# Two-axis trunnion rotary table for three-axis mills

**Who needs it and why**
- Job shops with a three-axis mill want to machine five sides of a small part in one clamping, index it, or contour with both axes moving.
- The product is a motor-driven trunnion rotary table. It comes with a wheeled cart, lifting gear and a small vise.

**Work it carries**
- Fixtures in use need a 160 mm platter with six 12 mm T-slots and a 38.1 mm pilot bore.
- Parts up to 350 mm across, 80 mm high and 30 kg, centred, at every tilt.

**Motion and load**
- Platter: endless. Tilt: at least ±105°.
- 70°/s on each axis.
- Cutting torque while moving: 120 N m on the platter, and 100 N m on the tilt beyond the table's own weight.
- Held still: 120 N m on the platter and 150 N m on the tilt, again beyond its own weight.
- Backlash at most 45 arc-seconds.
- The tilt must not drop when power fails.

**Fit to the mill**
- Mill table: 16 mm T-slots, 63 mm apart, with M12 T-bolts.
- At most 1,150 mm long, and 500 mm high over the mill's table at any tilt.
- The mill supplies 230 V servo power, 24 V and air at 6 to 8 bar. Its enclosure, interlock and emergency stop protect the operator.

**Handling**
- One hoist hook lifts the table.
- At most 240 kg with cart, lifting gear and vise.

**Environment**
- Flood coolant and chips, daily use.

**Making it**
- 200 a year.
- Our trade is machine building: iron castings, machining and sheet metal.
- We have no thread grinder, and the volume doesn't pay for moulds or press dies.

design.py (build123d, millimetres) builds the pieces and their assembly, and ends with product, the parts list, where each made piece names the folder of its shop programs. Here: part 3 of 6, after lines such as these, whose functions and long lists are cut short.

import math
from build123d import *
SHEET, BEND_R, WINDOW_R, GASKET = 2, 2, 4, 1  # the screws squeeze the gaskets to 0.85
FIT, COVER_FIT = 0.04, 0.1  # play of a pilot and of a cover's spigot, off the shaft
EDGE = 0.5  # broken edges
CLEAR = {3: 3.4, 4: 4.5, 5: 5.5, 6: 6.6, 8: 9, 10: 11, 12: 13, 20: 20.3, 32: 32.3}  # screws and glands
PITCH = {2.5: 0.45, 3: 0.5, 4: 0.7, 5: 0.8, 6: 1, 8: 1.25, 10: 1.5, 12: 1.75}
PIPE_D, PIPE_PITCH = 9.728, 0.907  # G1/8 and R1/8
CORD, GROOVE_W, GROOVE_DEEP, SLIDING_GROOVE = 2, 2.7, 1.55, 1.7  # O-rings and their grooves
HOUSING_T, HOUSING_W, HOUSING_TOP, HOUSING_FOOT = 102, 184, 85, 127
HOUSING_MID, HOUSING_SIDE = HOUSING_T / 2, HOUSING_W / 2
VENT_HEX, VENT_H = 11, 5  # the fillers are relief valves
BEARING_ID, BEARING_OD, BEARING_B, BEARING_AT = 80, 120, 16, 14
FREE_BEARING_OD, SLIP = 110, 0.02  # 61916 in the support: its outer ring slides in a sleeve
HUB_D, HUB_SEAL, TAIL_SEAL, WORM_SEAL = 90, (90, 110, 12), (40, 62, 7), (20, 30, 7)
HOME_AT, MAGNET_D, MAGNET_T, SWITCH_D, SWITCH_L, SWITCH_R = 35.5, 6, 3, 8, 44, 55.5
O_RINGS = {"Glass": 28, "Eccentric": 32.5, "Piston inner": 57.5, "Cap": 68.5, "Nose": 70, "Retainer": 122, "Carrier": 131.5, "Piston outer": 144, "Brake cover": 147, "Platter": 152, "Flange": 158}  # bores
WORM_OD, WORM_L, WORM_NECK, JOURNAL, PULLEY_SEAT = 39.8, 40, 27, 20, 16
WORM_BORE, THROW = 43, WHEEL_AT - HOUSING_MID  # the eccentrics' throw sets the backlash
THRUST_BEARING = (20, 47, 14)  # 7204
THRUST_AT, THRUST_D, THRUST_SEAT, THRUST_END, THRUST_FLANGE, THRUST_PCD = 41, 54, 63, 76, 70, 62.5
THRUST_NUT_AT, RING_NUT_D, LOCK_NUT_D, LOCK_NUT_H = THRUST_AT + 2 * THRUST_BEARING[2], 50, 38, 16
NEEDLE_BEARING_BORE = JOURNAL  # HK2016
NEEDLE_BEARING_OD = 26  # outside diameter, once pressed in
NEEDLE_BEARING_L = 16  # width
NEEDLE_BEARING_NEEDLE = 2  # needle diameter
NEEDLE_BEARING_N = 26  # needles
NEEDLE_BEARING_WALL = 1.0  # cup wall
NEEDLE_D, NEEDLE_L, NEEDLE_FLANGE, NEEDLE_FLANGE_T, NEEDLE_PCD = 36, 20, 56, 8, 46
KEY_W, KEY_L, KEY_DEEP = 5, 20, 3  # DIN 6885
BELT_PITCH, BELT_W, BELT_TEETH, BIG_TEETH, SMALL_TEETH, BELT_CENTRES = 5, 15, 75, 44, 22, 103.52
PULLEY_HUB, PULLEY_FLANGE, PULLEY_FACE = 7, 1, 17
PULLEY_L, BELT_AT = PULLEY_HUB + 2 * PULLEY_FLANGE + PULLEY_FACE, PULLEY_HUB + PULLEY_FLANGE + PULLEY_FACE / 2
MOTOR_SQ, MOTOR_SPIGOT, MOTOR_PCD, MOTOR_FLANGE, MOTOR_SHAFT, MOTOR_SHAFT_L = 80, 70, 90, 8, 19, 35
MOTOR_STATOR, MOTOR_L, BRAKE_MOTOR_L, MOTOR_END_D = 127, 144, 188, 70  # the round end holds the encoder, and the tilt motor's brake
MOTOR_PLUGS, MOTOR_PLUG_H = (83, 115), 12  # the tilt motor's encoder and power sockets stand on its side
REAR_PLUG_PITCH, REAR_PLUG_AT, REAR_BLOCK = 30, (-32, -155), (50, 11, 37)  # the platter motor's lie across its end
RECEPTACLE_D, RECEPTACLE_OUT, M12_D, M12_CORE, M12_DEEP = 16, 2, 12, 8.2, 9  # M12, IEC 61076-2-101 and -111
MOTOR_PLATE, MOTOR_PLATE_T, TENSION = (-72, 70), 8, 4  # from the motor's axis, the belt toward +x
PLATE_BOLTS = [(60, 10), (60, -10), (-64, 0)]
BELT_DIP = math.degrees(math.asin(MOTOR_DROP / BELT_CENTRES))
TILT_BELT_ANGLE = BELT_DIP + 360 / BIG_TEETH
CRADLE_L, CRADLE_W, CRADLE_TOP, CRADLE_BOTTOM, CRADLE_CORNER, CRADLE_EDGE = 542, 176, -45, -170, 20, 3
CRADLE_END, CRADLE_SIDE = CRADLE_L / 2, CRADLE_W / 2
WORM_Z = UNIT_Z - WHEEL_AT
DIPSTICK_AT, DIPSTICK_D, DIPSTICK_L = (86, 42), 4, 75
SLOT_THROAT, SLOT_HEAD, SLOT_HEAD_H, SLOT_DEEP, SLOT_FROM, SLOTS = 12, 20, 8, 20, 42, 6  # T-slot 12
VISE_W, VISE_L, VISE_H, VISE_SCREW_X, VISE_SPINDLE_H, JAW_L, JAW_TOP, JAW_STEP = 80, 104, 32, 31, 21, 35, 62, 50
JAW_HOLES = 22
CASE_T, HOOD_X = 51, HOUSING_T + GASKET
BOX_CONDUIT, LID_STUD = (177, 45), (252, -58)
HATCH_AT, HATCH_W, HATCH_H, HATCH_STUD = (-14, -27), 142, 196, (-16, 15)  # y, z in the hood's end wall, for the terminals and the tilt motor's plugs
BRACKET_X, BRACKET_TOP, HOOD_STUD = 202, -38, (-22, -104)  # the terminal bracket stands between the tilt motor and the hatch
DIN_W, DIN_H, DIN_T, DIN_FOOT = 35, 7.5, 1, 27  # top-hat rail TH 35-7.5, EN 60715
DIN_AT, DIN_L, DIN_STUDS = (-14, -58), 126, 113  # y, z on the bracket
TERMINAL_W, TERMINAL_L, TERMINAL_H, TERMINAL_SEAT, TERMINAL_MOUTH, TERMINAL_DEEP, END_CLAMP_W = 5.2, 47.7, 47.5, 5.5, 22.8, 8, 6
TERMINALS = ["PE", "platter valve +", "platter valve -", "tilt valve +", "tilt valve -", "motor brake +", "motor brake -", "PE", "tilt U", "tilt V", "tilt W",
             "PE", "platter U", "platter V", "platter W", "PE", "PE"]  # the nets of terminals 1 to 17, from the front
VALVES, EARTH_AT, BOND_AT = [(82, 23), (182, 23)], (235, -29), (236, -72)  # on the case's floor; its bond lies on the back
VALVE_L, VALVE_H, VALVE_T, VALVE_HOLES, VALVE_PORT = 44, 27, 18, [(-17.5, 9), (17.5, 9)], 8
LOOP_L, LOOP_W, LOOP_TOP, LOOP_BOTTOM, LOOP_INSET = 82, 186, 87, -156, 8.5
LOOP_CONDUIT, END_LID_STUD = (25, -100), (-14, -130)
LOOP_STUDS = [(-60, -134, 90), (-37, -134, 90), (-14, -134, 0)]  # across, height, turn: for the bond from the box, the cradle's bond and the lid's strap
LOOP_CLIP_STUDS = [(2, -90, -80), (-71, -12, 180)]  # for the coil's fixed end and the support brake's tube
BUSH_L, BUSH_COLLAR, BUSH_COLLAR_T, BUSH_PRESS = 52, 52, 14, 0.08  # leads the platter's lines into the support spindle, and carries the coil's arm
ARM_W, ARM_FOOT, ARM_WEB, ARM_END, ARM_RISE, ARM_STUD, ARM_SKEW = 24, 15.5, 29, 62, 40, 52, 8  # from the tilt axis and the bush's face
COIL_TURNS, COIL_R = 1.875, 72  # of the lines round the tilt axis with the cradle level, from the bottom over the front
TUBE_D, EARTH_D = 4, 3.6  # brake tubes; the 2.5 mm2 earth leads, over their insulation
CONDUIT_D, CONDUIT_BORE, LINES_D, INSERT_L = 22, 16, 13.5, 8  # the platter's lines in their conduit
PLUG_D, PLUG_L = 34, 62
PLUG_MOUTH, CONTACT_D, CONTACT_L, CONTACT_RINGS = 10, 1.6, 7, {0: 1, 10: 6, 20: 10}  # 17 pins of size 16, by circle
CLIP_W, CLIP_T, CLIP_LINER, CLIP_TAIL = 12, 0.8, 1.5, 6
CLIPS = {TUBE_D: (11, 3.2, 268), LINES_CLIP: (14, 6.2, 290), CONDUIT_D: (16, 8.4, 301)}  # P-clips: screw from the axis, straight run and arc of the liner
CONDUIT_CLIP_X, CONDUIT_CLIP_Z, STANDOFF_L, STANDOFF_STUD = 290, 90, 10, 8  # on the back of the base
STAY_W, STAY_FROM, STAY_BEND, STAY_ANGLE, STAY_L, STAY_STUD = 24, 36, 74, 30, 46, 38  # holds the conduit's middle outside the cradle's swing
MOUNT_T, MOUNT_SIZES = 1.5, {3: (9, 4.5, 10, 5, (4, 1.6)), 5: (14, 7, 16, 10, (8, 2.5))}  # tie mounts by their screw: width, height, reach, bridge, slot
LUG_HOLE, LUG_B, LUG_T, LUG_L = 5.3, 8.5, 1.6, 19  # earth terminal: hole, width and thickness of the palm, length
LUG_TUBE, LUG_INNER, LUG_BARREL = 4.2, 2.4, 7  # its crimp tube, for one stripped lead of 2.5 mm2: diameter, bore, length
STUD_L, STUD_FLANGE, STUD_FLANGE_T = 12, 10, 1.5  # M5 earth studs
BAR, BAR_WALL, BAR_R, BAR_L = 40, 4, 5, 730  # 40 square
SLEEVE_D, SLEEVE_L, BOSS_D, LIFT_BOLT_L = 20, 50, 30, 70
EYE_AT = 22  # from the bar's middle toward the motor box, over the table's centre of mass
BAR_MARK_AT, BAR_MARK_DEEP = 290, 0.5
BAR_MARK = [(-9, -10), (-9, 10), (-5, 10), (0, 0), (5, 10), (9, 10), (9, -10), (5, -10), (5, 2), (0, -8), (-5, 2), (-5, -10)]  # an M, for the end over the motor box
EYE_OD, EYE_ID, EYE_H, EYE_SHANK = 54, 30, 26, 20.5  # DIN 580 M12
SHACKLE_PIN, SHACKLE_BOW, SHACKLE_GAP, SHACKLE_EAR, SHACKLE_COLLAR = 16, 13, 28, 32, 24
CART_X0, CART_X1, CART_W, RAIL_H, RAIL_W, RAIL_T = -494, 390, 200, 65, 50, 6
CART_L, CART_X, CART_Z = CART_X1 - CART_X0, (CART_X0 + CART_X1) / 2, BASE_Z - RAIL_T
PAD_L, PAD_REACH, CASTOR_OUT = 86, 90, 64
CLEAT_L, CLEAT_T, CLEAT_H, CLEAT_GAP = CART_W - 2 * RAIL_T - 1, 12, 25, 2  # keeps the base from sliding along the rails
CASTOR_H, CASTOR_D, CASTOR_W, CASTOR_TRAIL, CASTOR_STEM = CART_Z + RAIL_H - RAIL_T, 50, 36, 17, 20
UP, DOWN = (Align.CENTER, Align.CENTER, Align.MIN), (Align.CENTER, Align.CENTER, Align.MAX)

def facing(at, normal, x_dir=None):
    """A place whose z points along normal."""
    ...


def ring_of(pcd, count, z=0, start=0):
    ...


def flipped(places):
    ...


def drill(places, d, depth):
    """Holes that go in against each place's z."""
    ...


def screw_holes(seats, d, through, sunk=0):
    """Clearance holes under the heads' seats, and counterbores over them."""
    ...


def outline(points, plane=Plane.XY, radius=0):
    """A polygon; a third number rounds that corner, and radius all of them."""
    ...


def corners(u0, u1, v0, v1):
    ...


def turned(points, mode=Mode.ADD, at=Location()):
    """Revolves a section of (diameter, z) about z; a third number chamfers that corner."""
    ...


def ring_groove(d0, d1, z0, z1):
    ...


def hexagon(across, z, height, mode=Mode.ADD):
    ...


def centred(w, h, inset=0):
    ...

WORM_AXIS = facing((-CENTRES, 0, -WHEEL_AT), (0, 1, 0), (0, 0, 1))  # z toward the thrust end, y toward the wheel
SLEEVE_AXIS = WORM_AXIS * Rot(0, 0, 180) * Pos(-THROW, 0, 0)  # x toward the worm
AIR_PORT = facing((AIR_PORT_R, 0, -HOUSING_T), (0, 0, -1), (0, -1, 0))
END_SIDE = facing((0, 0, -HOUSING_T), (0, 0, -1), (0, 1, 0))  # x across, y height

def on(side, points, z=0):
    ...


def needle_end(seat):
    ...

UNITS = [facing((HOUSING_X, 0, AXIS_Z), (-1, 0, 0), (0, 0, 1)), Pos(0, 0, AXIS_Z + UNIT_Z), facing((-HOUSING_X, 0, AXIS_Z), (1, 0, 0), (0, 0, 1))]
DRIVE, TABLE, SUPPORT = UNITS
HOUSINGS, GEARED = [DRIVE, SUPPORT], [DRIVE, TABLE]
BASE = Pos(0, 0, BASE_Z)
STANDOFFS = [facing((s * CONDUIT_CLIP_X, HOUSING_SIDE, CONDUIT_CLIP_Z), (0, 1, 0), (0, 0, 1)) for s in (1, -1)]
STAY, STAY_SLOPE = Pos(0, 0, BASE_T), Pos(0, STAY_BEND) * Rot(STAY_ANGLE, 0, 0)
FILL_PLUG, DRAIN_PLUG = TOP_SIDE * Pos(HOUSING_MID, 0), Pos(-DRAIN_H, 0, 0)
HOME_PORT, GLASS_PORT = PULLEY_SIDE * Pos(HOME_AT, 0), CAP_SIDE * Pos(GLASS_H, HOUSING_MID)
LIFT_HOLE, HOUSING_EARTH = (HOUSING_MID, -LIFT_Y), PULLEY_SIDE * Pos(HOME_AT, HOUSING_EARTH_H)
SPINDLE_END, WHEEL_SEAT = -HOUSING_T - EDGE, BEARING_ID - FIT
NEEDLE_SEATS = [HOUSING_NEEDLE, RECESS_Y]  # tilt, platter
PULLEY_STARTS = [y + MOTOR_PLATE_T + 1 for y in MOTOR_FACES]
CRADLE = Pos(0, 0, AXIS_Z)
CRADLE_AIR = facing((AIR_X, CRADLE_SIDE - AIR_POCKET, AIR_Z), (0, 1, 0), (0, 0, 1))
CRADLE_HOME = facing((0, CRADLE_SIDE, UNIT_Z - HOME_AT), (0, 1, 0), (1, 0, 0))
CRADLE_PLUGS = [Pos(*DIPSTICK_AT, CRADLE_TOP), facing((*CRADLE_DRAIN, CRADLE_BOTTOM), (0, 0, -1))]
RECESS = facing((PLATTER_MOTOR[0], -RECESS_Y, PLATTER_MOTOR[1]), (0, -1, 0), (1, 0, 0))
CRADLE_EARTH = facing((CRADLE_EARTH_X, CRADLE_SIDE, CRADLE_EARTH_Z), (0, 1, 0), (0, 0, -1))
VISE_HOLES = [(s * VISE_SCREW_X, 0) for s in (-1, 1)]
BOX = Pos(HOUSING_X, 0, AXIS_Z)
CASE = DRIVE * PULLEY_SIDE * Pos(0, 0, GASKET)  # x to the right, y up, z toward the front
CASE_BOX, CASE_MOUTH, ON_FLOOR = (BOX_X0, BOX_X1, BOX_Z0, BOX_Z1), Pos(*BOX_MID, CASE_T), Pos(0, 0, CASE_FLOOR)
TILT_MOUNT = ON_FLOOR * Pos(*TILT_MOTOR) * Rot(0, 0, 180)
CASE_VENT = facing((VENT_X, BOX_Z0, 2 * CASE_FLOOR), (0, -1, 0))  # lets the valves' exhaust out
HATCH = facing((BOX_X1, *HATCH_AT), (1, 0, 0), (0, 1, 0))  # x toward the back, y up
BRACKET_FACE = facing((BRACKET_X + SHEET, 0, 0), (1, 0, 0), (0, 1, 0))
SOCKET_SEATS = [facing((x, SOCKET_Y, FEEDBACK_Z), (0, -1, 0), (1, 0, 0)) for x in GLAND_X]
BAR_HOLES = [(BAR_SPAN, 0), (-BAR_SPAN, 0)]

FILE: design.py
def make_lifting_bar():
    with BuildPart() as bar:
        with BuildSketch(Plane.YZ):
            with Locations((0, BAR / 2)):
                RectangleRounded(BAR, BAR, BAR_R)
                RectangleRounded(BAR - 2 * BAR_WALL, BAR - 2 * BAR_WALL, BAR_R - BAR_WALL, mode=Mode.SUBTRACT)
        extrude(amount=BAR_L / 2, both=True)
        drill(on(Location(), BAR_HOLES + [(EYE_AT, 0)], BAR), SLEEVE_D, BAR)
        extrude(outline([(BAR_MARK_AT + x, y) for x, y in BAR_MARK], Plane.XY.offset(BAR)), -BAR_MARK_DEEP, mode=Mode.SUBTRACT)
    return bar.part


def make_bush(length, bore):
    with BuildPart() as bush:
        turned([(bore, 0), (SLEEVE_D - 0.1, 0, EDGE), (SLEEVE_D - 0.1, length, EDGE), (bore, length)])
    return bush.part


def make_bar_sleeve():
    return make_bush(SLEEVE_L, CLEAR[12])


def make_eye_boss():
    return make_bush(BAR, 12)


def angle_section(reach):
    return outline([(0, 0), (reach, 0), (reach, RAIL_T), (RAIL_T, RAIL_T), (RAIL_T, RAIL_H), (0, RAIL_H)], Plane.YZ)


def make_mitred_rail(length):
    with BuildPart() as rail:
        extrude(angle_section(RAIL_W), length / 2, both=True)
        extrude(outline([(-length / 2, 0), (length / 2, 0), (length / 2 - RAIL_W, RAIL_W), (RAIL_W - length / 2, RAIL_W)]), RAIL_H, mode=Mode.INTERSECT)
    return rail.part


def make_cart_rail():
    return make_mitred_rail(CART_L)


def make_cart_end():
    return make_mitred_rail(CART_W)


def make_cart_cleat():
    with BuildPart() as cleat:
        Box(CLEAT_L, CLEAT_T, CLEAT_H, align=UP)
    return cleat.part


def make_castor_pad():
    with BuildPart() as pad:
        extrude(angle_section(PAD_REACH), PAD_L / 2, both=True)
        screw_holes([Pos(0, CASTOR_OUT, RAIL_T)], 10, RAIL_T)
    return pad.part


# ---------------------------------------------------------------- bought parts
CAP_HEADS = {2.5: (4.5, 2), 3: (5.5, 2.5), 4: (7, 3), 5: (8.5, 4), 6: (10, 5), 8: (13, 6), 10: (16, 8), 12: (18, 10)}  # ISO 4762: head, key
BUTTON_HEADS = {3: (5.7, 1.65, 2), 4: (7.6, 2.2, 2.5), 5: (9.5, 2.75, 3)}  # ISO 7380: head, height, key
FLAT_HEADS = {6: (13.44, 4)}  # ISO 10642: head, key


def make_cap_screw(d, length):
    head, key = CAP_HEADS[d]
    with BuildPart() as screw:
        turned([(0, d), (head, d, d / 10), (head, 0), (d, 0), (d, -length, min(0.12 * d, 0.6)), (0, -length)])
        hexagon(key, d, -0.55 * d, Mode.SUBTRACT)
    return screw.part


def make_button_screw(d, length):
    head, height, key = BUTTON_HEADS[d]
    with BuildPart() as screw:
        with BuildSketch(Plane.XZ):
            with BuildLine():
                Polyline((0.2 * head, height), (0, height), (0, -length), (0.38 * d, -length), (d / 2, 0.12 * d - length), (d / 2, 0), (head / 2, 0), (head / 2, 0.15 * height))
                RadiusArc((0.2 * head, height), (head / 2, 0.15 * height), 0.55 * head)
            make_face()
        revolve(axis=Axis.Z)
        hexagon(key, height, -0.6 * height, Mode.SUBTRACT)
    return screw.part


def make_countersunk_screw(d, length):
    head, key = FLAT_HEADS[d]
    with BuildPart() as screw:
        turned([(0, 0), (head, 0), (d, (d - head) / 2), (d, -length, d / 10), (0, -length)])
        hexagon(key, 0, -0.44 * d, Mode.SUBTRACT)
    return screw.part


def make_grub(d, length, key):
    """Set screws and pipe plugs."""
    with BuildPart() as grub:
        turned([(0, 0), (d, 0), (d, -length, EDGE), (0, -length)])
        hexagon(key, 0, -0.4 * length, Mode.SUBTRACT)
    return grub.part


def make_relief_plug(dipstick=False):
    with BuildPart() as plug:  # its sprung poppet lies flush in the head
        turned([(0, 0), (PIPE_D, 0), (PIPE_D, -8, EDGE), (0, -8)])
        hexagon(VENT_HEX, 0, VENT_H)
        ring_groove(6, 7, VENT_H - 1, VENT_H)
        if dipstick:
            Cylinder(DIPSTICK_D / 2, DIPSTICK_L, align=DOWN)
            ring_groove(DIPSTICK_D - 1, DIPSTICK_D, WORM_Z - CRADLE_TOP - EDGE, WORM_Z - CRADLE_TOP + EDGE)  # full, with the cradle level
    return plug.part


def make_blanking_plug():
    with BuildPart() as plug:  # its sealing ring lies under the head
        turned([(0, 3.5), (8, 3.5, EDGE), (8, 0), (5, 0), (5, -5, EDGE), (0, -5)])
        hexagon(2.5, 3.5, -2.5, Mode.SUBTRACT)
    return plug.part


def make_castor_nut():
    with BuildPart() as nut:  # ISO 7040 M10
        add(make_nut(10, 16, 8.4))
        turned([(10, 8.4), (15, 8.4), (15, 11.4, 1.1), (10, 11.4)])
    return nut.part


def make_earth_nut():
    with BuildPart() as nut:  # ISO 7040 M5
        add(make_nut(5, 8, 4.7))
        turned([(5, 4.7), (7.5, 4.7), (7.5, 6.2, EDGE), (5, 6.2)])
    return nut.part


def make_earth_stud():
    with BuildPart() as stud:
        turned([(0, 0), (STUD_FLANGE, 0), (STUD_FLANGE, STUD_FLANGE_T), (5, STUD_FLANGE_T), (5, STUD_L, EDGE), (0, STUD_L)])
    return stud.part


def make_nut(d, across, height):
    with BuildPart() as nut:
        turned([(d, 0), (1.16 * across, 0, 0.06 * across), (1.16 * across, height, 0.06 * across), (d, height)])
        hexagon(across, 0, height, Mode.INTERSECT)
    return nut.part


def make_washer(bore, outer, thickness):
    with BuildPart() as washer:
        turned(corners(bore, outer, 0, thickness))
    return washer.part

def make_pin(d, length, edge):
    with BuildPart() as pin:
        turned([(0, 0), (d, 0, edge), (d, length, edge), (0, length)])
    return pin.part


def make_o_ring(seat):
    with BuildPart() as ring:
        Torus((O_RINGS[seat] + CORD) / 2, CORD / 2)
    return ring.part


def make_shaft_seal(bore, outer, w, dust_lip=False):
    """Air side on z = 0, the sprung lip toward the oil."""
    with BuildPart() as seal:
        turned([(bore + 0.44 * w, 0), (outer, 0, EDGE), (outer, w, EDGE), (outer - 0.35 * w, w), (outer - 0.35 * w, 0.28 * w), (bore + 0.6 * w, 0.28 * w),
                (bore + 0.7 * w, 0.9 * w), (bore + 0.4 * w, 0.95 * w), (bore, 0.76 * w), (bore, 0.68 * w), (bore + 0.4 * w, 0.28 * w)])
        if dust_lip:
            turned([(bore + 0.5 * w, 0.02 * w), (bore + 0.5 * w, 0.2 * w), (bore, 0.1 * w), (bore, 0.04 * w)])
    return seal.part


ROLLER_PCD, ROLLER_H = 99, 4.3


def make_main_bearing_outer():
    d, mid = ROLLER_PCD + 0.5, BEARING_B / 2
    with BuildPart() as ring:
        turned([(d, 0), (BEARING_OD, 0, 0.8), (BEARING_OD, BEARING_B, 0.8), (d, BEARING_B), (d, mid + ROLLER_H), (d + 2 * ROLLER_H, mid), (d, mid - ROLLER_H)])
    return ring.part


def make_main_bearing_inner():
    d, mid = ROLLER_PCD - 0.5, BEARING_B / 2
    with BuildPart() as ring:  # the row of crossed rollers is one ridge
        turned([(BEARING_ID, 0, 0.8), (d, 0), (d, mid - ROLLER_H), (ROLLER_PCD, mid - ROLLER_H), (ROLLER_PCD + 2 * ROLLER_H, mid), (ROLLER_PCD, mid + ROLLER_H),
                (d, mid + ROLLER_H), (d, BEARING_B), (BEARING_ID, BEARING_B, 0.8)])
    return ring.part


FREE_BALL_D, FREE_BALLS, FREE_PCD = 8.73, 19, (BEARING_ID + FREE_BEARING_OD) / 2


def make_support_bearing_outer():
    land = FREE_PCD + 0.6 * FREE_BALL_D
    with BuildPart() as ring:
        turned([(land, 0), (FREE_BEARING_OD, 0, 1), (FREE_BEARING_OD, BEARING_B, 1), (land, BEARING_B)])
        with Locations((0, 0, BEARING_B / 2)):
            Torus(FREE_PCD / 2, FREE_BALL_D / 2 + 0.01, mode=Mode.SUBTRACT)
    return ring.part


def make_support_bearing_inner():
    land = FREE_PCD - 0.6 * FREE_BALL_D
    with BuildPart() as ring:
        turned([(BEARING_ID, 0, 1), (land, 0), (land, BEARING_B), (BEARING_ID, BEARING_B, 1)])
        with Locations(*ring_of(FREE_PCD, FREE_BALLS, BEARING_B / 2)):
            Sphere(FREE_BALL_D / 2)
    return ring.part


BALL_D, BALLS, BALL_PCD = 8.37, 10, 33.5


def make_thrust_bearing_outer():
    _, outer, b = THRUST_BEARING
    with BuildPart() as ring:  # its back lies on z = 0
        turned([(BALL_PCD + 0.4 * BALL_D, 0), (outer, 0, 1), (outer, b, 1), (BALL_PCD + 0.94 * BALL_D, b), (BALL_PCD + 0.94 * BALL_D, b / 2), (BALL_PCD + 0.4 * BALL_D, b / 2)])
        with Locations((0, 0, b / 2)):
            Torus(BALL_PCD / 2, 0.52 * BALL_D, mode=Mode.SUBTRACT)
    return ring.part


def make_thrust_bearing_inner():
    bore, _, b = THRUST_BEARING
    with BuildPart() as ring:
        turned([(bore, 0, 1), (BALL_PCD - 0.6 * BALL_D, 0), (BALL_PCD - 0.6 * BALL_D, b), (bore, b, 1)])
        with Locations(*ring_of(BALL_PCD, BALLS, b / 2)):
            Sphere(BALL_D / 2)
    return ring.part


def make_needle_bearing_cup():
    with BuildPart() as cup:
        Cylinder(NEEDLE_BEARING_OD / 2, NEEDLE_BEARING_L)
        fillet(cup.edges().filter_by(GeomType.CIRCLE), 0.8 * NEEDLE_BEARING_WALL)  # drawn and rolled over
        Cylinder(NEEDLE_BEARING_OD / 2 - NEEDLE_BEARING_WALL, NEEDLE_BEARING_L - 2 * NEEDLE_BEARING_WALL, mode=Mode.SUBTRACT)
        Cylinder(NEEDLE_BEARING_BORE / 2 + 0.2 * NEEDLE_BEARING_NEEDLE, NEEDLE_BEARING_L, mode=Mode.SUBTRACT)  # the lips keep the cage in
    return Pos(0, 0, NEEDLE_BEARING_L / 2) * cup.part


def make_needle_bearing_needles():
    middle, room = (NEEDLE_BEARING_BORE + NEEDLE_BEARING_NEEDLE) / 2, NEEDLE_BEARING_L - 2 * NEEDLE_BEARING_WALL
    with BuildPart() as needles:
        Cylinder(middle + 0.25 * NEEDLE_BEARING_NEEDLE, room - 0.2)  # the cage
        Cylinder(middle - 0.2 * NEEDLE_BEARING_NEEDLE, room, mode=Mode.SUBTRACT)
        with PolarLocations(middle, NEEDLE_BEARING_N):
            Cylinder(NEEDLE_BEARING_NEEDLE / 2 - 0.01, room - 0.4 * NEEDLE_BEARING_NEEDLE - 0.6)
    return Pos(0, 0, NEEDLE_BEARING_L / 2) * needles.part


def make_lock_nut():
    """Tightened and locked from its free face."""
    pcd = (JOURNAL + LOCK_NUT_D) / 2
    with BuildPart() as nut:
        turned([(JOURNAL, 0), (LOCK_NUT_D, 0, 4), (LOCK_NUT_D, LOCK_NUT_H, EDGE), (JOURNAL, LOCK_NUT_H)])
        drill(ring_of(pcd, 4, LOCK_NUT_H), 4, 5)  # for the face spanner
        with BuildSketch(Plane.XY.offset(LOCK_NUT_H)):  # sockets of the locking screws
            with PolarLocations(pcd / 2, 4, 45):
                RegularPolygon(1, 6, major_radius=False)
        extrude(amount=-2.5, mode=Mode.SUBTRACT)
    return nut.part


def make_parallel_key():
    with BuildPart() as key:
        with BuildSketch():
            SlotOverall(KEY_L, KEY_W)
        extrude(amount=KEY_W)
    return key.part


SIDE_SOCKETS = [facing((0, MOTOR_SQ / 2 + MOTOR_PLUG_H, -z), (0, 1, 0)) for z in MOTOR_PLUGS]
REAR_SOCKETS = [facing((s * REAR_PLUG_PITCH / 2, *REAR_PLUG_AT), (0, 1, 0)) for s in (-1, 1)]


def make_motor_case(length, sockets):
    """sockets: the mouths of the encoder's and the power receptacle; the contacts of each are drawn as one core"""
    with BuildPart() as case:
        Box(MOTOR_SQ, MOTOR_SQ, MOTOR_STATOR, align=DOWN)
        chamfer(case.edges().filter_by(Axis.Z), 4.8)
        drill(ring_of(MOTOR_PCD, 4, -MOTOR_FLANGE, 45), 17.5, MOTOR_STATOR)
        drill(ring_of(MOTOR_PCD, 4, 0, 45), CLEAR[6], MOTOR_FLANGE)
        turned(corners(0, MOTOR_END_D, -length, -MOTOR_STATOR))
        Cylinder(MOTOR_SPIGOT / 2, 3, align=UP)
        if sockets is REAR_SOCKETS:
            with Locations((0, REAR_PLUG_AT[0] - RECEPTACLE_OUT, -MOTOR_STATOR)):
                Box(*REAR_BLOCK, align=(Align.CENTER, Align.MAX, Align.MAX))
        with Locations(*sockets):
            Cylinder(RECEPTACLE_D / 2, MOTOR_PLUG_H, align=DOWN)
        for socket in sockets:
            turned(corners(M12_CORE, M12_D, -M12_DEEP, 0), Mode.SUBTRACT, socket)
        drill([Pos(0, 0, 3)], MOTOR_SHAFT + 0.2, 0.8 * length + 3)
    return case.part


MOTOR_KEY_W, MOTOR_KEY_TOP = 6, MOTOR_SHAFT / 2 + 2.4


def make_motor_shaft(length):
    with BuildPart() as shaft:
        turned([(0, MOTOR_SHAFT_L), (MOTOR_SHAFT, MOTOR_SHAFT_L, 0.8), (MOTOR_SHAFT, -0.75 * length), (0, -0.75 * length)])
        extrude(outline(corners(-MOTOR_KEY_W / 2, MOTOR_KEY_W / 2, 0, MOTOR_KEY_TOP), Plane.XY.offset(9.8)), 21)
        drill([Pos(0, 0, MOTOR_SHAFT_L)], 6, 12)
    return shaft.part


def pitch_radius(teeth):
    return teeth * BELT_PITCH / math.tau


def make_pulley(teeth, bore, key_w, key_top, hub, flange):
    """Keyway and set screw lie along x."""
    r, start = pitch_radius(teeth) - 0.572, PULLEY_HUB + PULLEY_FLANGE
    with BuildSketch() as groove:
        Polygon((0.3, 1.8), (-2.16, 1.5), (-2.16, -1.5), (0.3, -1.8), align=None)
        fillet(groove.vertices().sort_by(Axis.X)[:2], 1.4)
    with BuildPart() as pulley:
        with BuildSketch(Plane.XY.offset(start)):
            Circle(r)
            with PolarLocations(r, teeth):
                add(groove.sketch, mode=Mode.SUBTRACT)
        extrude(amount=PULLEY_FACE)
        Cylinder(hub / 2, start, align=UP)
        if flange:
            with Locations((0, 0, PULLEY_HUB), (0, 0, start + PULLEY_FACE)):
                Cylinder(flange / 2, PULLEY_FLANGE, align=UP)
        else:
            drill(ring_of(NEEDLE_PCD + 3, 4, PULLEY_L, 45), 12, PULLEY_L)  # to read, turn and lock the needle eccentric with the belt on
        drill([Pos(0, 0, PULLEY_L)], bore, PULLEY_L)
        extrude(outline(corners(0, key_top + 0.3, -key_w / 2, key_w / 2)), PULLEY_L, mode=Mode.SUBTRACT)
        drill([facing((hub / 2, 0, PULLEY_HUB / 2), (1, 0, 0))], 4, hub / 2)
    return pulley.part


BIG_R, SMALL_R = pitch_radius(BIG_TEETH), pitch_radius(SMALL_TEETH)
BELT_SLANT = math.asin((BIG_R - SMALL_R) / BELT_CENTRES)
BELT_RUN = BELT_CENTRES * math.cos(BELT_SLANT)
FIRST_TOOTH = (math.pi / 2 - BELT_SLANT + math.radians(BELT_DIP)) * BIG_R % BELT_PITCH
ROTOR_TURN = math.degrees(math.pi / 2 - BELT_SLANT - (FIRST_TOOTH - BELT_RUN) % BELT_PITCH / SMALL_R)


def belt_point(s, h):
    """s along the pitch line, clockwise from the top of the large pulley; h outside it."""
    a, wrap, s = BELT_SLANT, SMALL_R * (math.pi - 2 * BELT_SLANT), s % (BELT_TEETH * BELT_PITCH)
    if s < BELT_RUN:
        return (BIG_R + h) * math.sin(a) + s * math.cos(a), (BIG_R + h) * math.cos(a) - s * math.sin(a)
    if s < BELT_RUN + wrap:
        t = math.pi / 2 - a - (s - BELT_RUN) / SMALL_R
        return BELT_CENTRES + (SMALL_R + h) * math.cos(t), (SMALL_R + h) * math.sin(t)
    s -= BELT_RUN + wrap
    if s < BELT_RUN:
        return BELT_CENTRES + (SMALL_R + h) * math.sin(a) - s * math.cos(a), -(SMALL_R + h) * math.cos(a) - s * math.sin(a)
    t = a - math.pi / 2 - (s - BELT_RUN) / BIG_R
    return (BIG_R + h) * math.cos(t), (BIG_R + h) * math.sin(t)


def make_belt():
    back, half = 1.17, [(0.58, -2.51), (1.44, -1.54), (1.8, -0.572)]
    tooth = [(-u, h) for u, h in half[::-1]] + half
    (x1, y1), (x2, y2) = belt_point(0, back), belt_point(BELT_RUN, back)
    with BuildPart() as belt:
        with BuildSketch():
            with BuildLine():
                Line((x1, y1), (x2, y2))
                ThreePointArc((x2, y2), (BELT_CENTRES + SMALL_R + back, 0), (x2, -y2))
                Line((x2, -y2), (x1, -y1))
                ThreePointArc((x1, -y1), (-BIG_R - back, 0), (x1, y1))
            make_face()
            add(outline([belt_point(FIRST_TOOTH + k * BELT_PITCH + u, h) for k in range(BELT_TEETH) for u, h in tooth]), mode=Mode.SUBTRACT)
        extrude(amount=BELT_W / 2, both=True)
    return belt.part


def make_home_switch():
    with BuildPart() as switch:  # senses at z = 0
        turned([(0, 0), (SWITCH_D, 0, EDGE), (SWITCH_D, SWITCH_L - 2), (5, SWITCH_L - 2), (5, SWITCH_L), (0, SWITCH_L)])
    return switch.part


FITTINGS = {(5, 4): (4, 4, 10, 9, 18.5), (PIPE_D, 4): (13, 6, 10.5, 13, 18.5), (PIPE_D, 8): (13, 6, 14.6, 16, 23)}  # key or spanner, thread, body, axis, reach


def make_push_in(d, tube, tee=False):
    """Push-in elbow or branch tee; the tubes go in along x."""
    across, thread, body, height, reach = FITTINGS[d, tube]
    mouths = [facing((s * reach, 0, height), (s, 0, 0)) for s in ((1, -1) if tee else (1,))]
    with BuildPart() as fitting:
        turned([(0, -thread), (d, -thread, EDGE), (d, 0), (across - 1, 0), (across - 1, 4.5), (body - 2, 4.5), (body - 2, height), (0, height)])
        hexagon(across, 0, 4)
        with Locations(mouths[0]):
            Cylinder(body / 2, 2 * reach if tee else reach + body / 2, align=DOWN)
        drill(mouths, tube + 0.2, reach - 4)
        drill(mouths[:1], 3, 2 * reach if tee else reach + 2)
        drill([Pos(0, 0, height)], 2.5, height + thread)
    return fitting.part


def make_banjo_elbow():
    """Push-in banjo, whose hollow bolt takes a hexagon key from above."""
    key, thread, body, height, reach = FITTINGS[5, 4]
    side, top = facing((reach, 0, height), (1, 0, 0)), 16
    with BuildPart() as fitting:
        turned([(0, -thread), (5, -thread, EDGE), (5, 0), (body + 1, 0), (body + 1, top - 1.5), (body - 2, top - 1.5), (body - 2, top, EDGE), (0, top)])
        with Locations(side):
            Cylinder(body / 2, reach, align=DOWN)
        hexagon(key, top, -3, Mode.SUBTRACT)
        drill([side], 4.2, reach - 4)
        drill([side], 3, reach + 2)
        drill([Pos(0, 0, height)], 2.5, height + thread)
    return fitting.part


def make_silencer():
    with BuildPart() as silencer:
        turned([(0, -6), (PIPE_D, -6, EDGE), (PIPE_D, 0), (11, 0), (11, 4), (8, 8), (0, 8)])
        hexagon(12, 0, 4)
    return silencer.part


VALVE_OUT = facing((0, VALVE_H / 2, VALVE_T / 2), (0, 1, 0), (1, 0, 0))
VALVE_IN, VALVE_VENT = (facing((s * VALVE_PORT, -VALVE_H / 2, VALVE_T / 2), (0, -1, 0), (1, 0, 0)) for s in (1, -1))
COIL_X, COIL_L, COIL_TOP = -47, 26, 20


def make_valve():
    with BuildPart() as valve:
        Box(VALVE_L, VALVE_H, VALVE_T, align=UP)
        fillet(valve.edges().filter_by(Axis.X), 1)
        extrude(outline(corners(COIL_X, VALVE_L / 2 + 5, -12.5, 12.5), Plane.XY.offset(0.5)), VALVE_T - 1)  # pilot and end cap
        extrude(outline(corners(COIL_X - COIL_L / 2, COIL_X + COIL_L / 2, -13, COIL_TOP), Plane.XY.offset(0.3), 1), VALVE_T - 0.6)  # coil and plug
        drill(on(Location(), VALVE_HOLES, VALVE_T), 3.3, VALVE_T)
        drill([VALVE_OUT, VALVE_IN, VALVE_VENT], PIPE_D, 8)
    return valve.part


DIN_HOLES = [(s * DIN_STUDS / 2, 0) for s in (-1, 1)]


def make_din_rail():
    half = [(DIN_FOOT / 2, 0), (DIN_FOOT / 2, DIN_H - DIN_T), (DIN_W / 2, DIN_H - DIN_T), (DIN_W / 2, DIN_H), (DIN_FOOT / 2 - DIN_T, DIN_H), (DIN_FOOT / 2 - DIN_T, DIN_T)]
    with BuildPart() as rail:
        extrude(outline(half + [(-y, z) for y, z in half[::-1]], Plane.YZ), DIN_L / 2, both=True)
        screw_holes(on(Location(), DIN_HOLES, DIN_T), 5, DIN_T)
    return rail.part


def rail_block(width, shoulder, nose, height):
    """A block that hooks round the rail's two flanges; the rail runs along x."""
    hook = TERMINAL_SEAT - DIN_T
    half = [(DIN_W / 2, TERMINAL_SEAT), (DIN_W / 2, hook), (16, hook), (16, 0), (TERMINAL_L / 2, 0), (TERMINAL_L / 2, shoulder), (nose / 2, shoulder), (nose / 2, height)]
    extrude(outline(half + [(-y, z) for y, z in half[::-1]], Plane.YZ), width / 2, both=True)


TERMINAL_MOUTHS = [facing((0, s * TERMINAL_L / 2, TERMINAL_MOUTH), (0, s, 0), (1, 0, 0)) for s in (1, -1)]


def make_terminal_bar(earth=False):
    """Joins a terminal's two mouths, and an earth terminal's to the rail; its screw clamps are left out"""
    half = TERMINAL_L / 2 - TERMINAL_DEEP
    with BuildPart() as bar:
        with BuildSketch(Plane.YZ):
            add(outline(corners(-half, half, TERMINAL_SEAT if earth else TERMINAL_MOUTH - 4, TERMINAL_MOUTH + 4)))
        extrude(amount=1, both=True)
    return bar.part


def make_rail_terminal(earth=False):
    bar = make_terminal_bar(earth)
    with BuildPart() as terminal:
        rail_block(TERMINAL_W, 37, 33.4, TERMINAL_H)
        add(bar, mode=Mode.SUBTRACT)
        with Locations(*TERMINAL_MOUTHS):
            Box(EARTH_D + 0.2, 6, TERMINAL_DEEP, align=DOWN, mode=Mode.SUBTRACT)
        drill([Pos(0, s * 8, TERMINAL_H) for s in (-1, 1)], 3.8, 14)  # down to the clamp screws
    return terminal.part


def make_end_clamp():
    with BuildPart() as clamp:
        rail_block(END_CLAMP_W, 22, 24, 35)
        drill([Pos(0, 0, 35)], 4.2, 14)
    return clamp.part


SOCKET_L, SOCKET_TAIL, M12_SEAT = 10, 32, 1  # M12 A, IEC 61076-2-101


def make_feedback_socket():
    with BuildPart() as socket:  # the panel's back lies on z = 0
        turned([(0, -SOCKET_TAIL), (17, -SOCKET_TAIL, 2), (17, -3), (20, -3), (20, 0), (16, 0), (16, SOCKET_L, EDGE), (M12_D, SOCKET_L), (M12_D, M12_SEAT), (M12_CORE, M12_SEAT),
                (M12_CORE, SOCKET_L - EDGE), (0, SOCKET_L - EDGE)])
        hexagon(17.5, 3 - SOCKET_TAIL, 7)  # cable clamp
    return socket.part


def make_earth_terminal():
    end = LUG_L - LUG_B / 2
    with BuildPart() as lug:
        with BuildSketch():
            Circle(LUG_B / 2)
            with Locations((LUG_B / 4, 0)):
                Rectangle(LUG_B / 2 + 0.2, LUG_B)
            Circle(LUG_HOLE / 2, mode=Mode.SUBTRACT)
        extrude(amount=LUG_T)
        with BuildSketch(Plane.YZ.offset(LUG_B / 2)):  # the flat palm opens into the tube
            with Locations((0, LUG_T / 2)):
                RectangleRounded(LUG_B, LUG_T, 0.2 * LUG_T)
        with BuildSketch(Plane.YZ.offset(end - LUG_BARREL)):
            with Locations((0, LUG_TUBE / 2)):
                RectangleRounded(LUG_TUBE, LUG_TUBE, LUG_TUBE / 2 - 0.02)  # as good as round
        loft()
        with BuildSketch(Plane.YZ.offset(end - LUG_BARREL)):
            with Locations((0, LUG_TUBE / 2)):
                Circle(LUG_TUBE / 2)
        extrude(amount=LUG_BARREL)
        with BuildSketch(Plane.YZ.offset(end)):
            with Locations((0, LUG_TUBE / 2)):
                Circle(LUG_INNER / 2)
        extrude(amount=-LUG_BARREL, mode=Mode.SUBTRACT)
        with Locations((end - LUG_BARREL + 1.3, 0, LUG_TUBE)):
            Cylinder(0.8, LUG_TUBE, mode=Mode.SUBTRACT)  # to see that the wire is home
    return lug.part


CLIP_GRIP = 2 * CLIP_T + 0.2


def clip_axis(d):
    return d / 2 + CLIP_LINER + CLIP_T


def make_clip_band(d):
    axis, screw, end = clip_axis(d), CLIPS[d][0], CLIPS[d][0] + CLIP_TAIL
    loop, bend, upper = axis - CLIP_T / 2, 1.5 + CLIP_T / 2, CLIP_GRIP - CLIP_T / 2
    fall = math.degrees(math.asin((axis - upper - bend) / (loop + bend)))
    knee = (loop + bend) * math.cos(math.radians(fall))
    with BuildPart() as band:
        with BuildLine(Plane.XZ) as path:
            Line((end, CLIP_T / 2), (0, CLIP_T / 2))
            CenterArc((0, axis), loop, -90, -270 - fall)
            CenterArc((knee, upper + bend), bend, 180 - fall, 90 + fall)
            Line((knee, upper), (end, upper))
        with BuildSketch(Plane((end, 0, CLIP_T / 2), (0, 1, 0), (-1, 0, 0))):
            Rectangle(CLIP_W, CLIP_T)
        sweep(path=path.line)
        drill([Pos(screw, 0, CLIP_GRIP)], 5.3, CLIP_GRIP)
        fillet(band.edges().filter_by(Axis.Z).group_by(Axis.X)[-1], 0.4 * CLIP_W)
    return band.part


def make_clip_liner(d):
    _, straight, arc = CLIPS[d]
    with BuildPart() as liner:
        with BuildSketch(Plane.YZ) as channel:  # grips the band's edges
            add(outline(corners(-0.6 * CLIP_W, 0.6 * CLIP_W, -CLIP_T, CLIP_T + CLIP_LINER)))
            with Locations((0, CLIP_T / 2)):
                Rectangle(CLIP_W + 0.1, CLIP_T + 0.1, mode=Mode.SUBTRACT)
            with Locations((0, -0.5)):
                Rectangle(CLIP_W - 4, 1.2, mode=Mode.SUBTRACT)
        extrude(amount=straight)
        revolve(channel.sketch, Axis((0, 0, clip_axis(d)), (0, 1, 0)), arc)
        split(bisect_by=Plane.XY)
    return liner.part


STANDOFF_AF, STANDOFF_DEEP, STANDOFF_NECK = 8, 8.5, 1.5 * PITCH[5]


def make_standoff():
    with BuildPart() as standoff:
        Cylinder(0.59 * STANDOFF_AF, STANDOFF_L, align=UP)
        chamfer(standoff.edges().filter_by(GeomType.CIRCLE), 0.08 * STANDOFF_AF)  # turned ends, which cut the hexagon's corners
        with BuildSketch():
            RegularPolygon(STANDOFF_AF / 2, 6, major_radius=False, rotation=30)
        extrude(amount=STANDOFF_L, mode=Mode.INTERSECT)
        drill([Pos(0, 0, STANDOFF_L)], 5, STANDOFF_DEEP)
        Cylinder(2.5 - 0.65 * PITCH[5], STANDOFF_NECK, align=DOWN)
        with Locations((0, 0, -STANDOFF_NECK)):
            Cylinder(2.5, STANDOFF_STUD - STANDOFF_NECK, align=DOWN)
        chamfer(standoff.edges().group_by(Axis.Z)[0], 0.6 * PITCH[5])
    return standoff.part


def make_tie_mount(d):
    """Its screw stands at the origin; the lines run along y over the bridge."""
    width, height, reach, bridge, slot = MOUNT_SIZES[d]
    with BuildPart() as mount:
        extrude(outline(corners(-width / 2, reach + bridge / 2, -width / 2, width / 2), radius=1), MOUNT_T)
        extrude(Pos(reach, 0) * outline(corners(*centred(bridge, width)), radius=1), height)
        with Locations((reach, 0, MOUNT_T)):
            Box(bridge, *slot, align=UP, mode=Mode.SUBTRACT)
        screw_holes([Pos(0, 0, MOUNT_T)], d, MOUNT_T)
    return mount.part


GLAND_SIZES = {20: (24, 7, 24, 3), 32: (36, 8, 31, 4)}  # spanner, thread, height, locknut


def make_gland(d, cable):
    across, thread, height, _ = GLAND_SIZES[d]
    with BuildPart() as gland:
        turned([(0, -thread), (d, -thread, EDGE), (d, 0.5 * height), (across - 1, 0.5 * height), (across - 1, height, 3), (0, height)])
        hexagon(across, 0, 0.24 * height)
        hexagon(across, 0.4 * height, 0.35 * height)
        drill([Pos(0, 0, height)], cable, height + thread)
    return gland.part


def make_insert():
    """Seals a gland or bush, and grips the lines that pass it; their holes are drawn as one"""
    with BuildPart() as insert:
        turned([(LINES_D, 0), (CONDUIT_D, 0), (CONDUIT_D, INSERT_L, EDGE), (LINES_D, INSERT_L)])
    return insert.part


def make_axis_plug():
    with BuildPart() as plug:  # the cables enter at z = 0
        turned([(0, 0), (PLUG_D - 9, 0, 1), (PLUG_D - 6, 22), (PLUG_D, 22, 1), (PLUG_D, PLUG_L, 1), (PLUG_D - 6, PLUG_L), (PLUG_D - 6, PLUG_L - PLUG_MOUTH), (0, PLUG_L - PLUG_MOUTH)])
        with Locations(*[pin for circle, count in CONTACT_RINGS.items() for pin in ring_of(circle, count, PLUG_L - PLUG_MOUTH)]):
            Cylinder(CONTACT_D / 2, CONTACT_L, align=UP)
    return plug.part


def make_air_plug():
    with BuildPart() as plug:
        turned([(0, 0), (12, 0, 1), (12, 24), (9, 25), (9, 28), (11, 29), (8, 36), (0, 36)])
        hexagon(14, 8, 8)
        drill([Pos(0, 0, 36)], 5, 36)
    return plug.part


def make_t_nut():
    with BuildPart() as nut:
        Box(18, 18, 7, align=UP)
        Box(18, SLOT_THROAT - 0.4, 14, align=UP)
        drill([Pos(0, 0, 14)], 8, 14)
    return nut.part


def vise_guide(play):
    """The T of the jaws' guide."""
    half = [(24 - play, 8 + play), (24 - play, 22 - play), (15 - play, 22 - play), (15 - play, VISE_H)]
    return half + [(-x, z) for x, z in half[::-1]]


VISE_AXIS = facing((0, 0, VISE_SPINDLE_H), (0, -1, 0), (1, 0, 0))
VISE_SPINDLE_D, VISE_NECK, VISE_BEARING, VISE_PITCH, JAW_TRAVEL = 14, 10, 8, 2, 12


def make_vise_body():
    with BuildPart() as body:
        Box(VISE_W, VISE_L, VISE_H, align=UP)
        chamfer(body.edges().filter_by(Axis.Z), 4)
        extrude(outline(vise_guide(0), Plane.XZ), VISE_L, both=True, mode=Mode.SUBTRACT)
        Box(24, VISE_BEARING, VISE_H - 1, align=UP)  # the spindle's centre bearing
        drill([VISE_AXIS * Pos(0, 0, VISE_BEARING / 2)], VISE_NECK, VISE_BEARING)
        screw_holes(on(Location(), VISE_HOLES, VISE_H - 11), 8, VISE_H, VISE_H)
    return body.part


def make_vise_jaw():
    """Grips at y = 0 and lies toward -y."""
    with BuildPart() as jaw:
        extrude(outline([(3, VISE_H), (3, JAW_STEP), (0, JAW_STEP), (0, JAW_TOP), (-5, JAW_TOP), (-5, JAW_TOP - 6), (-14, JAW_TOP - 6), (-JAW_L, VISE_H + 7), (-JAW_L, VISE_H)], Plane.YZ), VISE_W / 2, both=True)
        extrude(outline([(s * x, y) for s, x, y in ((1, VISE_W / 2, 5), (1, VISE_W / 2, -14), (1, VISE_W / 2 - 7, -JAW_L), (-1, VISE_W / 2 - 7, -JAW_L), (-1, VISE_W / 2, -14), (-1, VISE_W / 2, 5))]), JAW_TOP, mode=Mode.INTERSECT)
        extrude(outline(vise_guide(0.03), Plane.XZ), JAW_L - 5)
        drill([VISE_AXIS * Pos(0, 0, JAW_L)], VISE_SPINDLE_D, JAW_L)
        drill([Pos(k * JAW_HOLES, 4 - JAW_L, JAW_STEP) for k in (-1, 0, 1)], 3, JAW_STEP - VISE_H - 2)
    return jaw.part


def make_vise_spindle():
    with BuildPart() as spindle:
        turned([(0, -VISE_L / 2), (VISE_SPINDLE_D, -VISE_L / 2, 1), (VISE_SPINDLE_D, VISE_L / 2 + 16, 1), (0, VISE_L / 2 + 16)])
        ring_groove(VISE_NECK - FIT, VISE_SPINDLE_D, -(VISE_BEARING + FIT) / 2, (VISE_BEARING + FIT) / 2)
        hexagon(8, VISE_L / 2 + 16, -10, Mode.SUBTRACT)
    return spindle.part


def make_eye_bolt():
    with BuildPart() as bolt:
        turned([(0, -EYE_SHANK), (12, -EYE_SHANK, 1), (12, 0), (BOSS_D, 0), (BOSS_D, 4.5), (6.7, 10), (0, 10)])
        with Locations(facing((0, 0, EYE_H), (0, -1, 0), (1, 0, 0))):
            Torus((EYE_OD + EYE_ID) / 4, (EYE_OD - EYE_ID) / 4)
    return bolt.part


def make_shackle_bow():
    """The pin goes along z into the tapped ear on top; the bow lies toward +y."""
    side, leg = (SHACKLE_GAP + SHACKLE_BOW) / 2, 36
    with BuildPart() as shackle:
        with BuildLine(Plane.YZ) as bow:
            Line((0, -side), (leg, -side))
            ThreePointArc((leg, -side), (leg + side, 0), (leg, side))
            Line((leg, side), (0, side))
        with BuildSketch(Plane((0, 0, -side), z_dir=(0, 1, 0))):
            Circle(SHACKLE_BOW / 2 - 0.5)
        sweep(path=bow.line)
        for s in (-1, 1):
            z0, z1 = s * side - SHACKLE_BOW / 2, s * side + SHACKLE_BOW / 2
            turned([(0, z0), (SHACKLE_EAR, z0, 3), (SHACKLE_EAR, z1, 3), (0, z1)])
        drill([Pos(0, 0, SHACKLE_GAP)], SHACKLE_PIN, SHACKLE_GAP)
        drill([Pos(0, 0, 0)], SHACKLE_PIN + 0.5, SHACKLE_GAP)
    return shackle.part


def make_shackle_pin():
    end = SHACKLE_GAP / 2 + SHACKLE_BOW
    with BuildPart() as pin:
        turned([(0, -end - 3), (SHACKLE_COLLAR, -end - 3, 1), (SHACKLE_COLLAR, -end), (SHACKLE_PIN, -end), (SHACKLE_PIN, end + 6, 1), (0, end + 6)])
        turned([(7, -3), (18, -3, 1), (18, 3, 1), (7, 3)], at=facing((0, 0, -end - 9.5), (0, 1, 0)))
    return pin.part


CASTOR_HEAD, CASTOR_CUP, FORK_T, KING_PIN, AXLE_D = 40, 9, 3, 12, 8
CASTOR_AXLE = facing((CASTOR_TRAIL, 0, CASTOR_D / 2 - CASTOR_H), (0, 1, 0))
FORK_TOP, FORK_GAP = -CASTOR_CUP - 0.2, CASTOR_W + 3


def make_castor_head():
    under = FORK_TOP - FORK_T - 0.2
    with BuildPart() as head:
        turned([(0, CASTOR_STEM), (10, CASTOR_STEM, 1), (10, 0), (CASTOR_HEAD, 0, 2.5), (CASTOR_HEAD, -CASTOR_CUP), (KING_PIN, -CASTOR_CUP), (KING_PIN, under),
                (KING_PIN + 5, under), (KING_PIN + 5, under - 2), (0, under - 2)])
    return head.part


def make_castor_fork():
    axle, wide = CASTOR_D / 2 - CASTOR_H, FORK_GAP / 2 + FORK_T
    with BuildPart() as fork:
        with BuildSketch(Plane.XZ):
            Polygon((-20, FORK_TOP), (-20, FORK_TOP - 10), (CASTOR_TRAIL - 8, axle - 7), (CASTOR_TRAIL + 11, axle), (CASTOR_TRAIL + 4, FORK_TOP - 10), (20, FORK_TOP), align=None)
            with Locations((CASTOR_TRAIL, axle)):
                Circle(11.5)
        extrude(amount=wide, both=True)
        with Locations((0, 0, FORK_TOP - FORK_T)):
            Box(2 * CASTOR_D, FORK_GAP, CASTOR_H, align=DOWN, mode=Mode.SUBTRACT)
        drill([Pos(0, 0, FORK_TOP)], KING_PIN + 0.2, FORK_T)
        turned([(0, -wide - 4), (13, -wide - 4, 1), (13, -wide), (AXLE_D, -wide), (AXLE_D, wide), (13, wide), (13, wide + 4, 1), (0, wide + 4)], at=CASTOR_AXLE)
    return fork.part


def make_castor_wheel():
    half = [(AXLE_D + 0.2, FORK_GAP / 2 - 0.2), (18, FORK_GAP / 2 - 0.2), (18, 7), (0.74 * CASTOR_D, 7), (0.74 * CASTOR_D, CASTOR_W / 2), (CASTOR_D, CASTOR_W / 2)]
    with BuildPart() as wheel:
        turned(half + [(d, -z) for d, z in half[::-1]])
        fillet(wheel.edges().filter_by(GeomType.CIRCLE).group_by(SortBy.RADIUS)[-1], 4)
    return wheel.part


# ---------------------------------------------------------------- places in the product
def placed(piece, places, z=0):
    return [p * Pos(0, 0, z) * piece for p in places]


def each(frames, places):
    return [f * p for f in frames for p in places]


WORMS = [u * WORM_AXIS for u in GEARED]
NEEDLE_ENDS = [u * needle_end(seat) for u, seat in zip(GEARED, NEEDLE_SEATS)]
NEEDLE_BORES = [p * Pos(THROW, 0) for p in NEEDLE_ENDS]
THRUST_PAIR = [w * Pos(0, 0, THRUST_AT + THRUST_BEARING[2]) * Rot(turn, 0, 0) for w in WORMS for turn in (180, 0)]  # back to back; clamped ring to ring, the matched pair has its preload
MOUNTS = [CASE * TILT_MOUNT, CRADLE * RECESS]
MOUNT_BOLTS = [p for m in MOUNTS for p in on(m, PLATE_BOLTS, MOTOR_PLATE_T)]
MOTORS = [m * Rot(0, 0, turn) for m, turn in zip(MOUNTS, (180, 90))]
BELT_ANGLES = [180 + TILT_BELT_ANGLE, 180 + BELT_DIP]
ROTORS = [m * Rot(0, 0, a + ROTOR_TURN) for m, a in zip(MOUNTS, BELT_ANGLES)]
BELTS = [m * Rot(0, 0, a) * Pos(-BELT_CENTRES, 0, MOTOR_PLATE_T + 1 + BELT_AT) for m, a in zip(MOUNTS, BELT_ANGLES)]
SMALL_PULLEYS = [r * Pos(0, 0, MOTOR_PLATE_T + 1) for r in ROTORS]
BIG_PULLEYS = flipped([w * Pos(0, 0, -reach) for w, reach in zip(WORMS, PULLEY_STARTS)])
WORM_KEY_TOP, PULLEY_HUB_D, GRUB_L = PULLEY_SEAT / 2 - KEY_DEEP + KEY_W, 35, 6
PULLEY_GRUBS = [p * facing((top + GRUB_L, 0, PULLEY_HUB / 2), (1, 0, 0)) for pulleys, top in ((BIG_PULLEYS, WORM_KEY_TOP), (SMALL_PULLEYS, MOTOR_KEY_TOP)) for p in pulleys]
SPINDLES = [DRIVE, TABLE * Rot(0, 0, 180), SUPPORT]
CAPS = [u * SLEEVE_AXIS * Pos(0, 0, side) for u, side in zip(UNITS, (HOUSING_SIDE, CRADLE_SIDE, HOUSING_SIDE))]
HOME_NUTS = [DRIVE * HOME_PORT, CRADLE * CRADLE_HOME]

HOME_SWITCHES = [p * Pos(0, 0, SWITCH_R - side) for p, side in zip(HOME_NUTS, (HOUSING_SIDE, CRADLE_SIDE))]
FILLERS, DRAINS = ([DRIVE * port, CRADLE * in_cradle, SUPPORT * port] for port, in_cradle in zip((FILL_PLUG, DRAIN_PLUG), CRADLE_PLUGS))
TAIL_SEALS = [u * Pos(0, 0, EDGE - HOUSING_T) for u in UNITS]
TAIL_SEALS[1] *= Pos(0, 0, TAIL_SEAL[2]) * Rot(180, 0, 0)  # under the dry brake the lip faces the coolant, and lets leaked air out
BRAKE_ELBOWS = [DRIVE * AIR_PORT, CRADLE * CRADLE_AIR, SUPPORT * AIR_PORT]
WALL = GASKET + SHEET
LID, FLOOR = CASE * CASE_MOUTH, CASE * ON_FLOOR
VALVE_PLACES = on(FLOOR, VALVES)
SUPPLY_ELBOW, SUPPLY_TEE = (v * VALVE_IN for v in VALVE_PLACES)
OUTLET_TEE, OUTLET_ELBOW = (v * VALVE_OUT for v in VALVE_PLACES)
SILENCERS = [v * VALVE_VENT for v in VALVE_PLACES] + [CASE * CASE_VENT]
EARTHS = [FLOOR * Pos(*EARTH_AT) * Rot(0, 0, -75), CRADLE * CRADLE_EARTH, DRIVE * HOUSING_EARTH, CASE * facing((*BOND_AT, 0), (0, 0, -1), (0, -1, 0))]
LOOP_BACK = SUPPORT * END_SIDE * Pos(0, 0, WALL)
STUDS = [BOX * BRACKET_FACE * Pos(*HOOD_STUD), CASE * facing((*LID_STUD, CASE_T + GASKET), (0, 0, -1), (0, -1, 0)),
         *[LOOP_BACK * Pos(x, y) * Rot(0, 0, turn) for x, y, turn in LOOP_STUDS],
         SUPPORT * END_SIDE * facing((*END_LID_STUD, LOOP_L + 2 * GASKET), (0, 0, -1), (1, 0, 0)), BOX * HATCH * facing((*HATCH_STUD, GASKET), (0, 0, -1), (0, -1, 0))]
DIN_RAIL = BOX * BRACKET_FACE * Pos(*DIN_AT, STUD_FLANGE_T)
TERMINAL_PLACES = [DIN_RAIL * Pos((k - (len(TERMINALS) - 1) / 2) * TERMINAL_W, 0, DIN_H - TERMINAL_SEAT) for k in range(len(TERMINALS))]
LIVE_PLACES, PE_PLACES = ([p for p, pole in zip(TERMINAL_PLACES, TERMINALS) if (pole == "PE") == earth] for earth in (False, True))
END_CLAMPS = [TERMINAL_PLACES[k] * Pos(s * (TERMINAL_W + END_CLAMP_W) / 2, 0) for k, s in ((0, -1), (-1, 1))]
SOCKETS = each([BOX], SOCKET_SEATS)
MOTOR_SOCKETS = [each([motor], sockets) for motor, sockets in zip(MOTORS, (SIDE_SOCKETS, REAR_SOCKETS))]
LUGS = dict(zip(["case strap", "cradle", "housing", "case", "hood", "box lid", "cable housing", "cradle bond", "end strap", "end lid", "hatch"], EARTHS + each(STUDS, [Pos(0, 0, STUD_FLANGE_T)])))
BUSH = SUPPORT * Pos(0, 0, SPINDLE_END - BUSH_COLLAR_T) * Rot(180, 0, 0) * Rot(0, 0, 180 + 360 * COIL_TURNS)
BUSH_INSERT = BUSH * Pos(0, 0, INSERT_L - BUSH_L) * Rot(180, 0, 0)
CLIP_STUDS = [BASE * STAY * STAY_SLOPE * facing((0, STAY_STUD, 0), (0, 0, -1), (0, -1, 0)), *[LOOP_BACK * Pos(x, y) * Rot(0, 0, turn) for x, y, turn in LOOP_CLIP_STUDS],
              BUSH * Pos(ARM_STUD, 0, ARM_RISE) * Rot(0, 0, 180 + ARM_SKEW)]
STAY_SEAT, COIL_SEAT, TUBE_SEAT, ARM_SEAT = each(CLIP_STUDS, [Pos(0, 0, STUD_FLANGE_T)])
RIGHT_SEAT, LEFT_SEAT = each([BASE], each(STANDOFFS, [Pos(0, 0, STANDOFF_L)]))
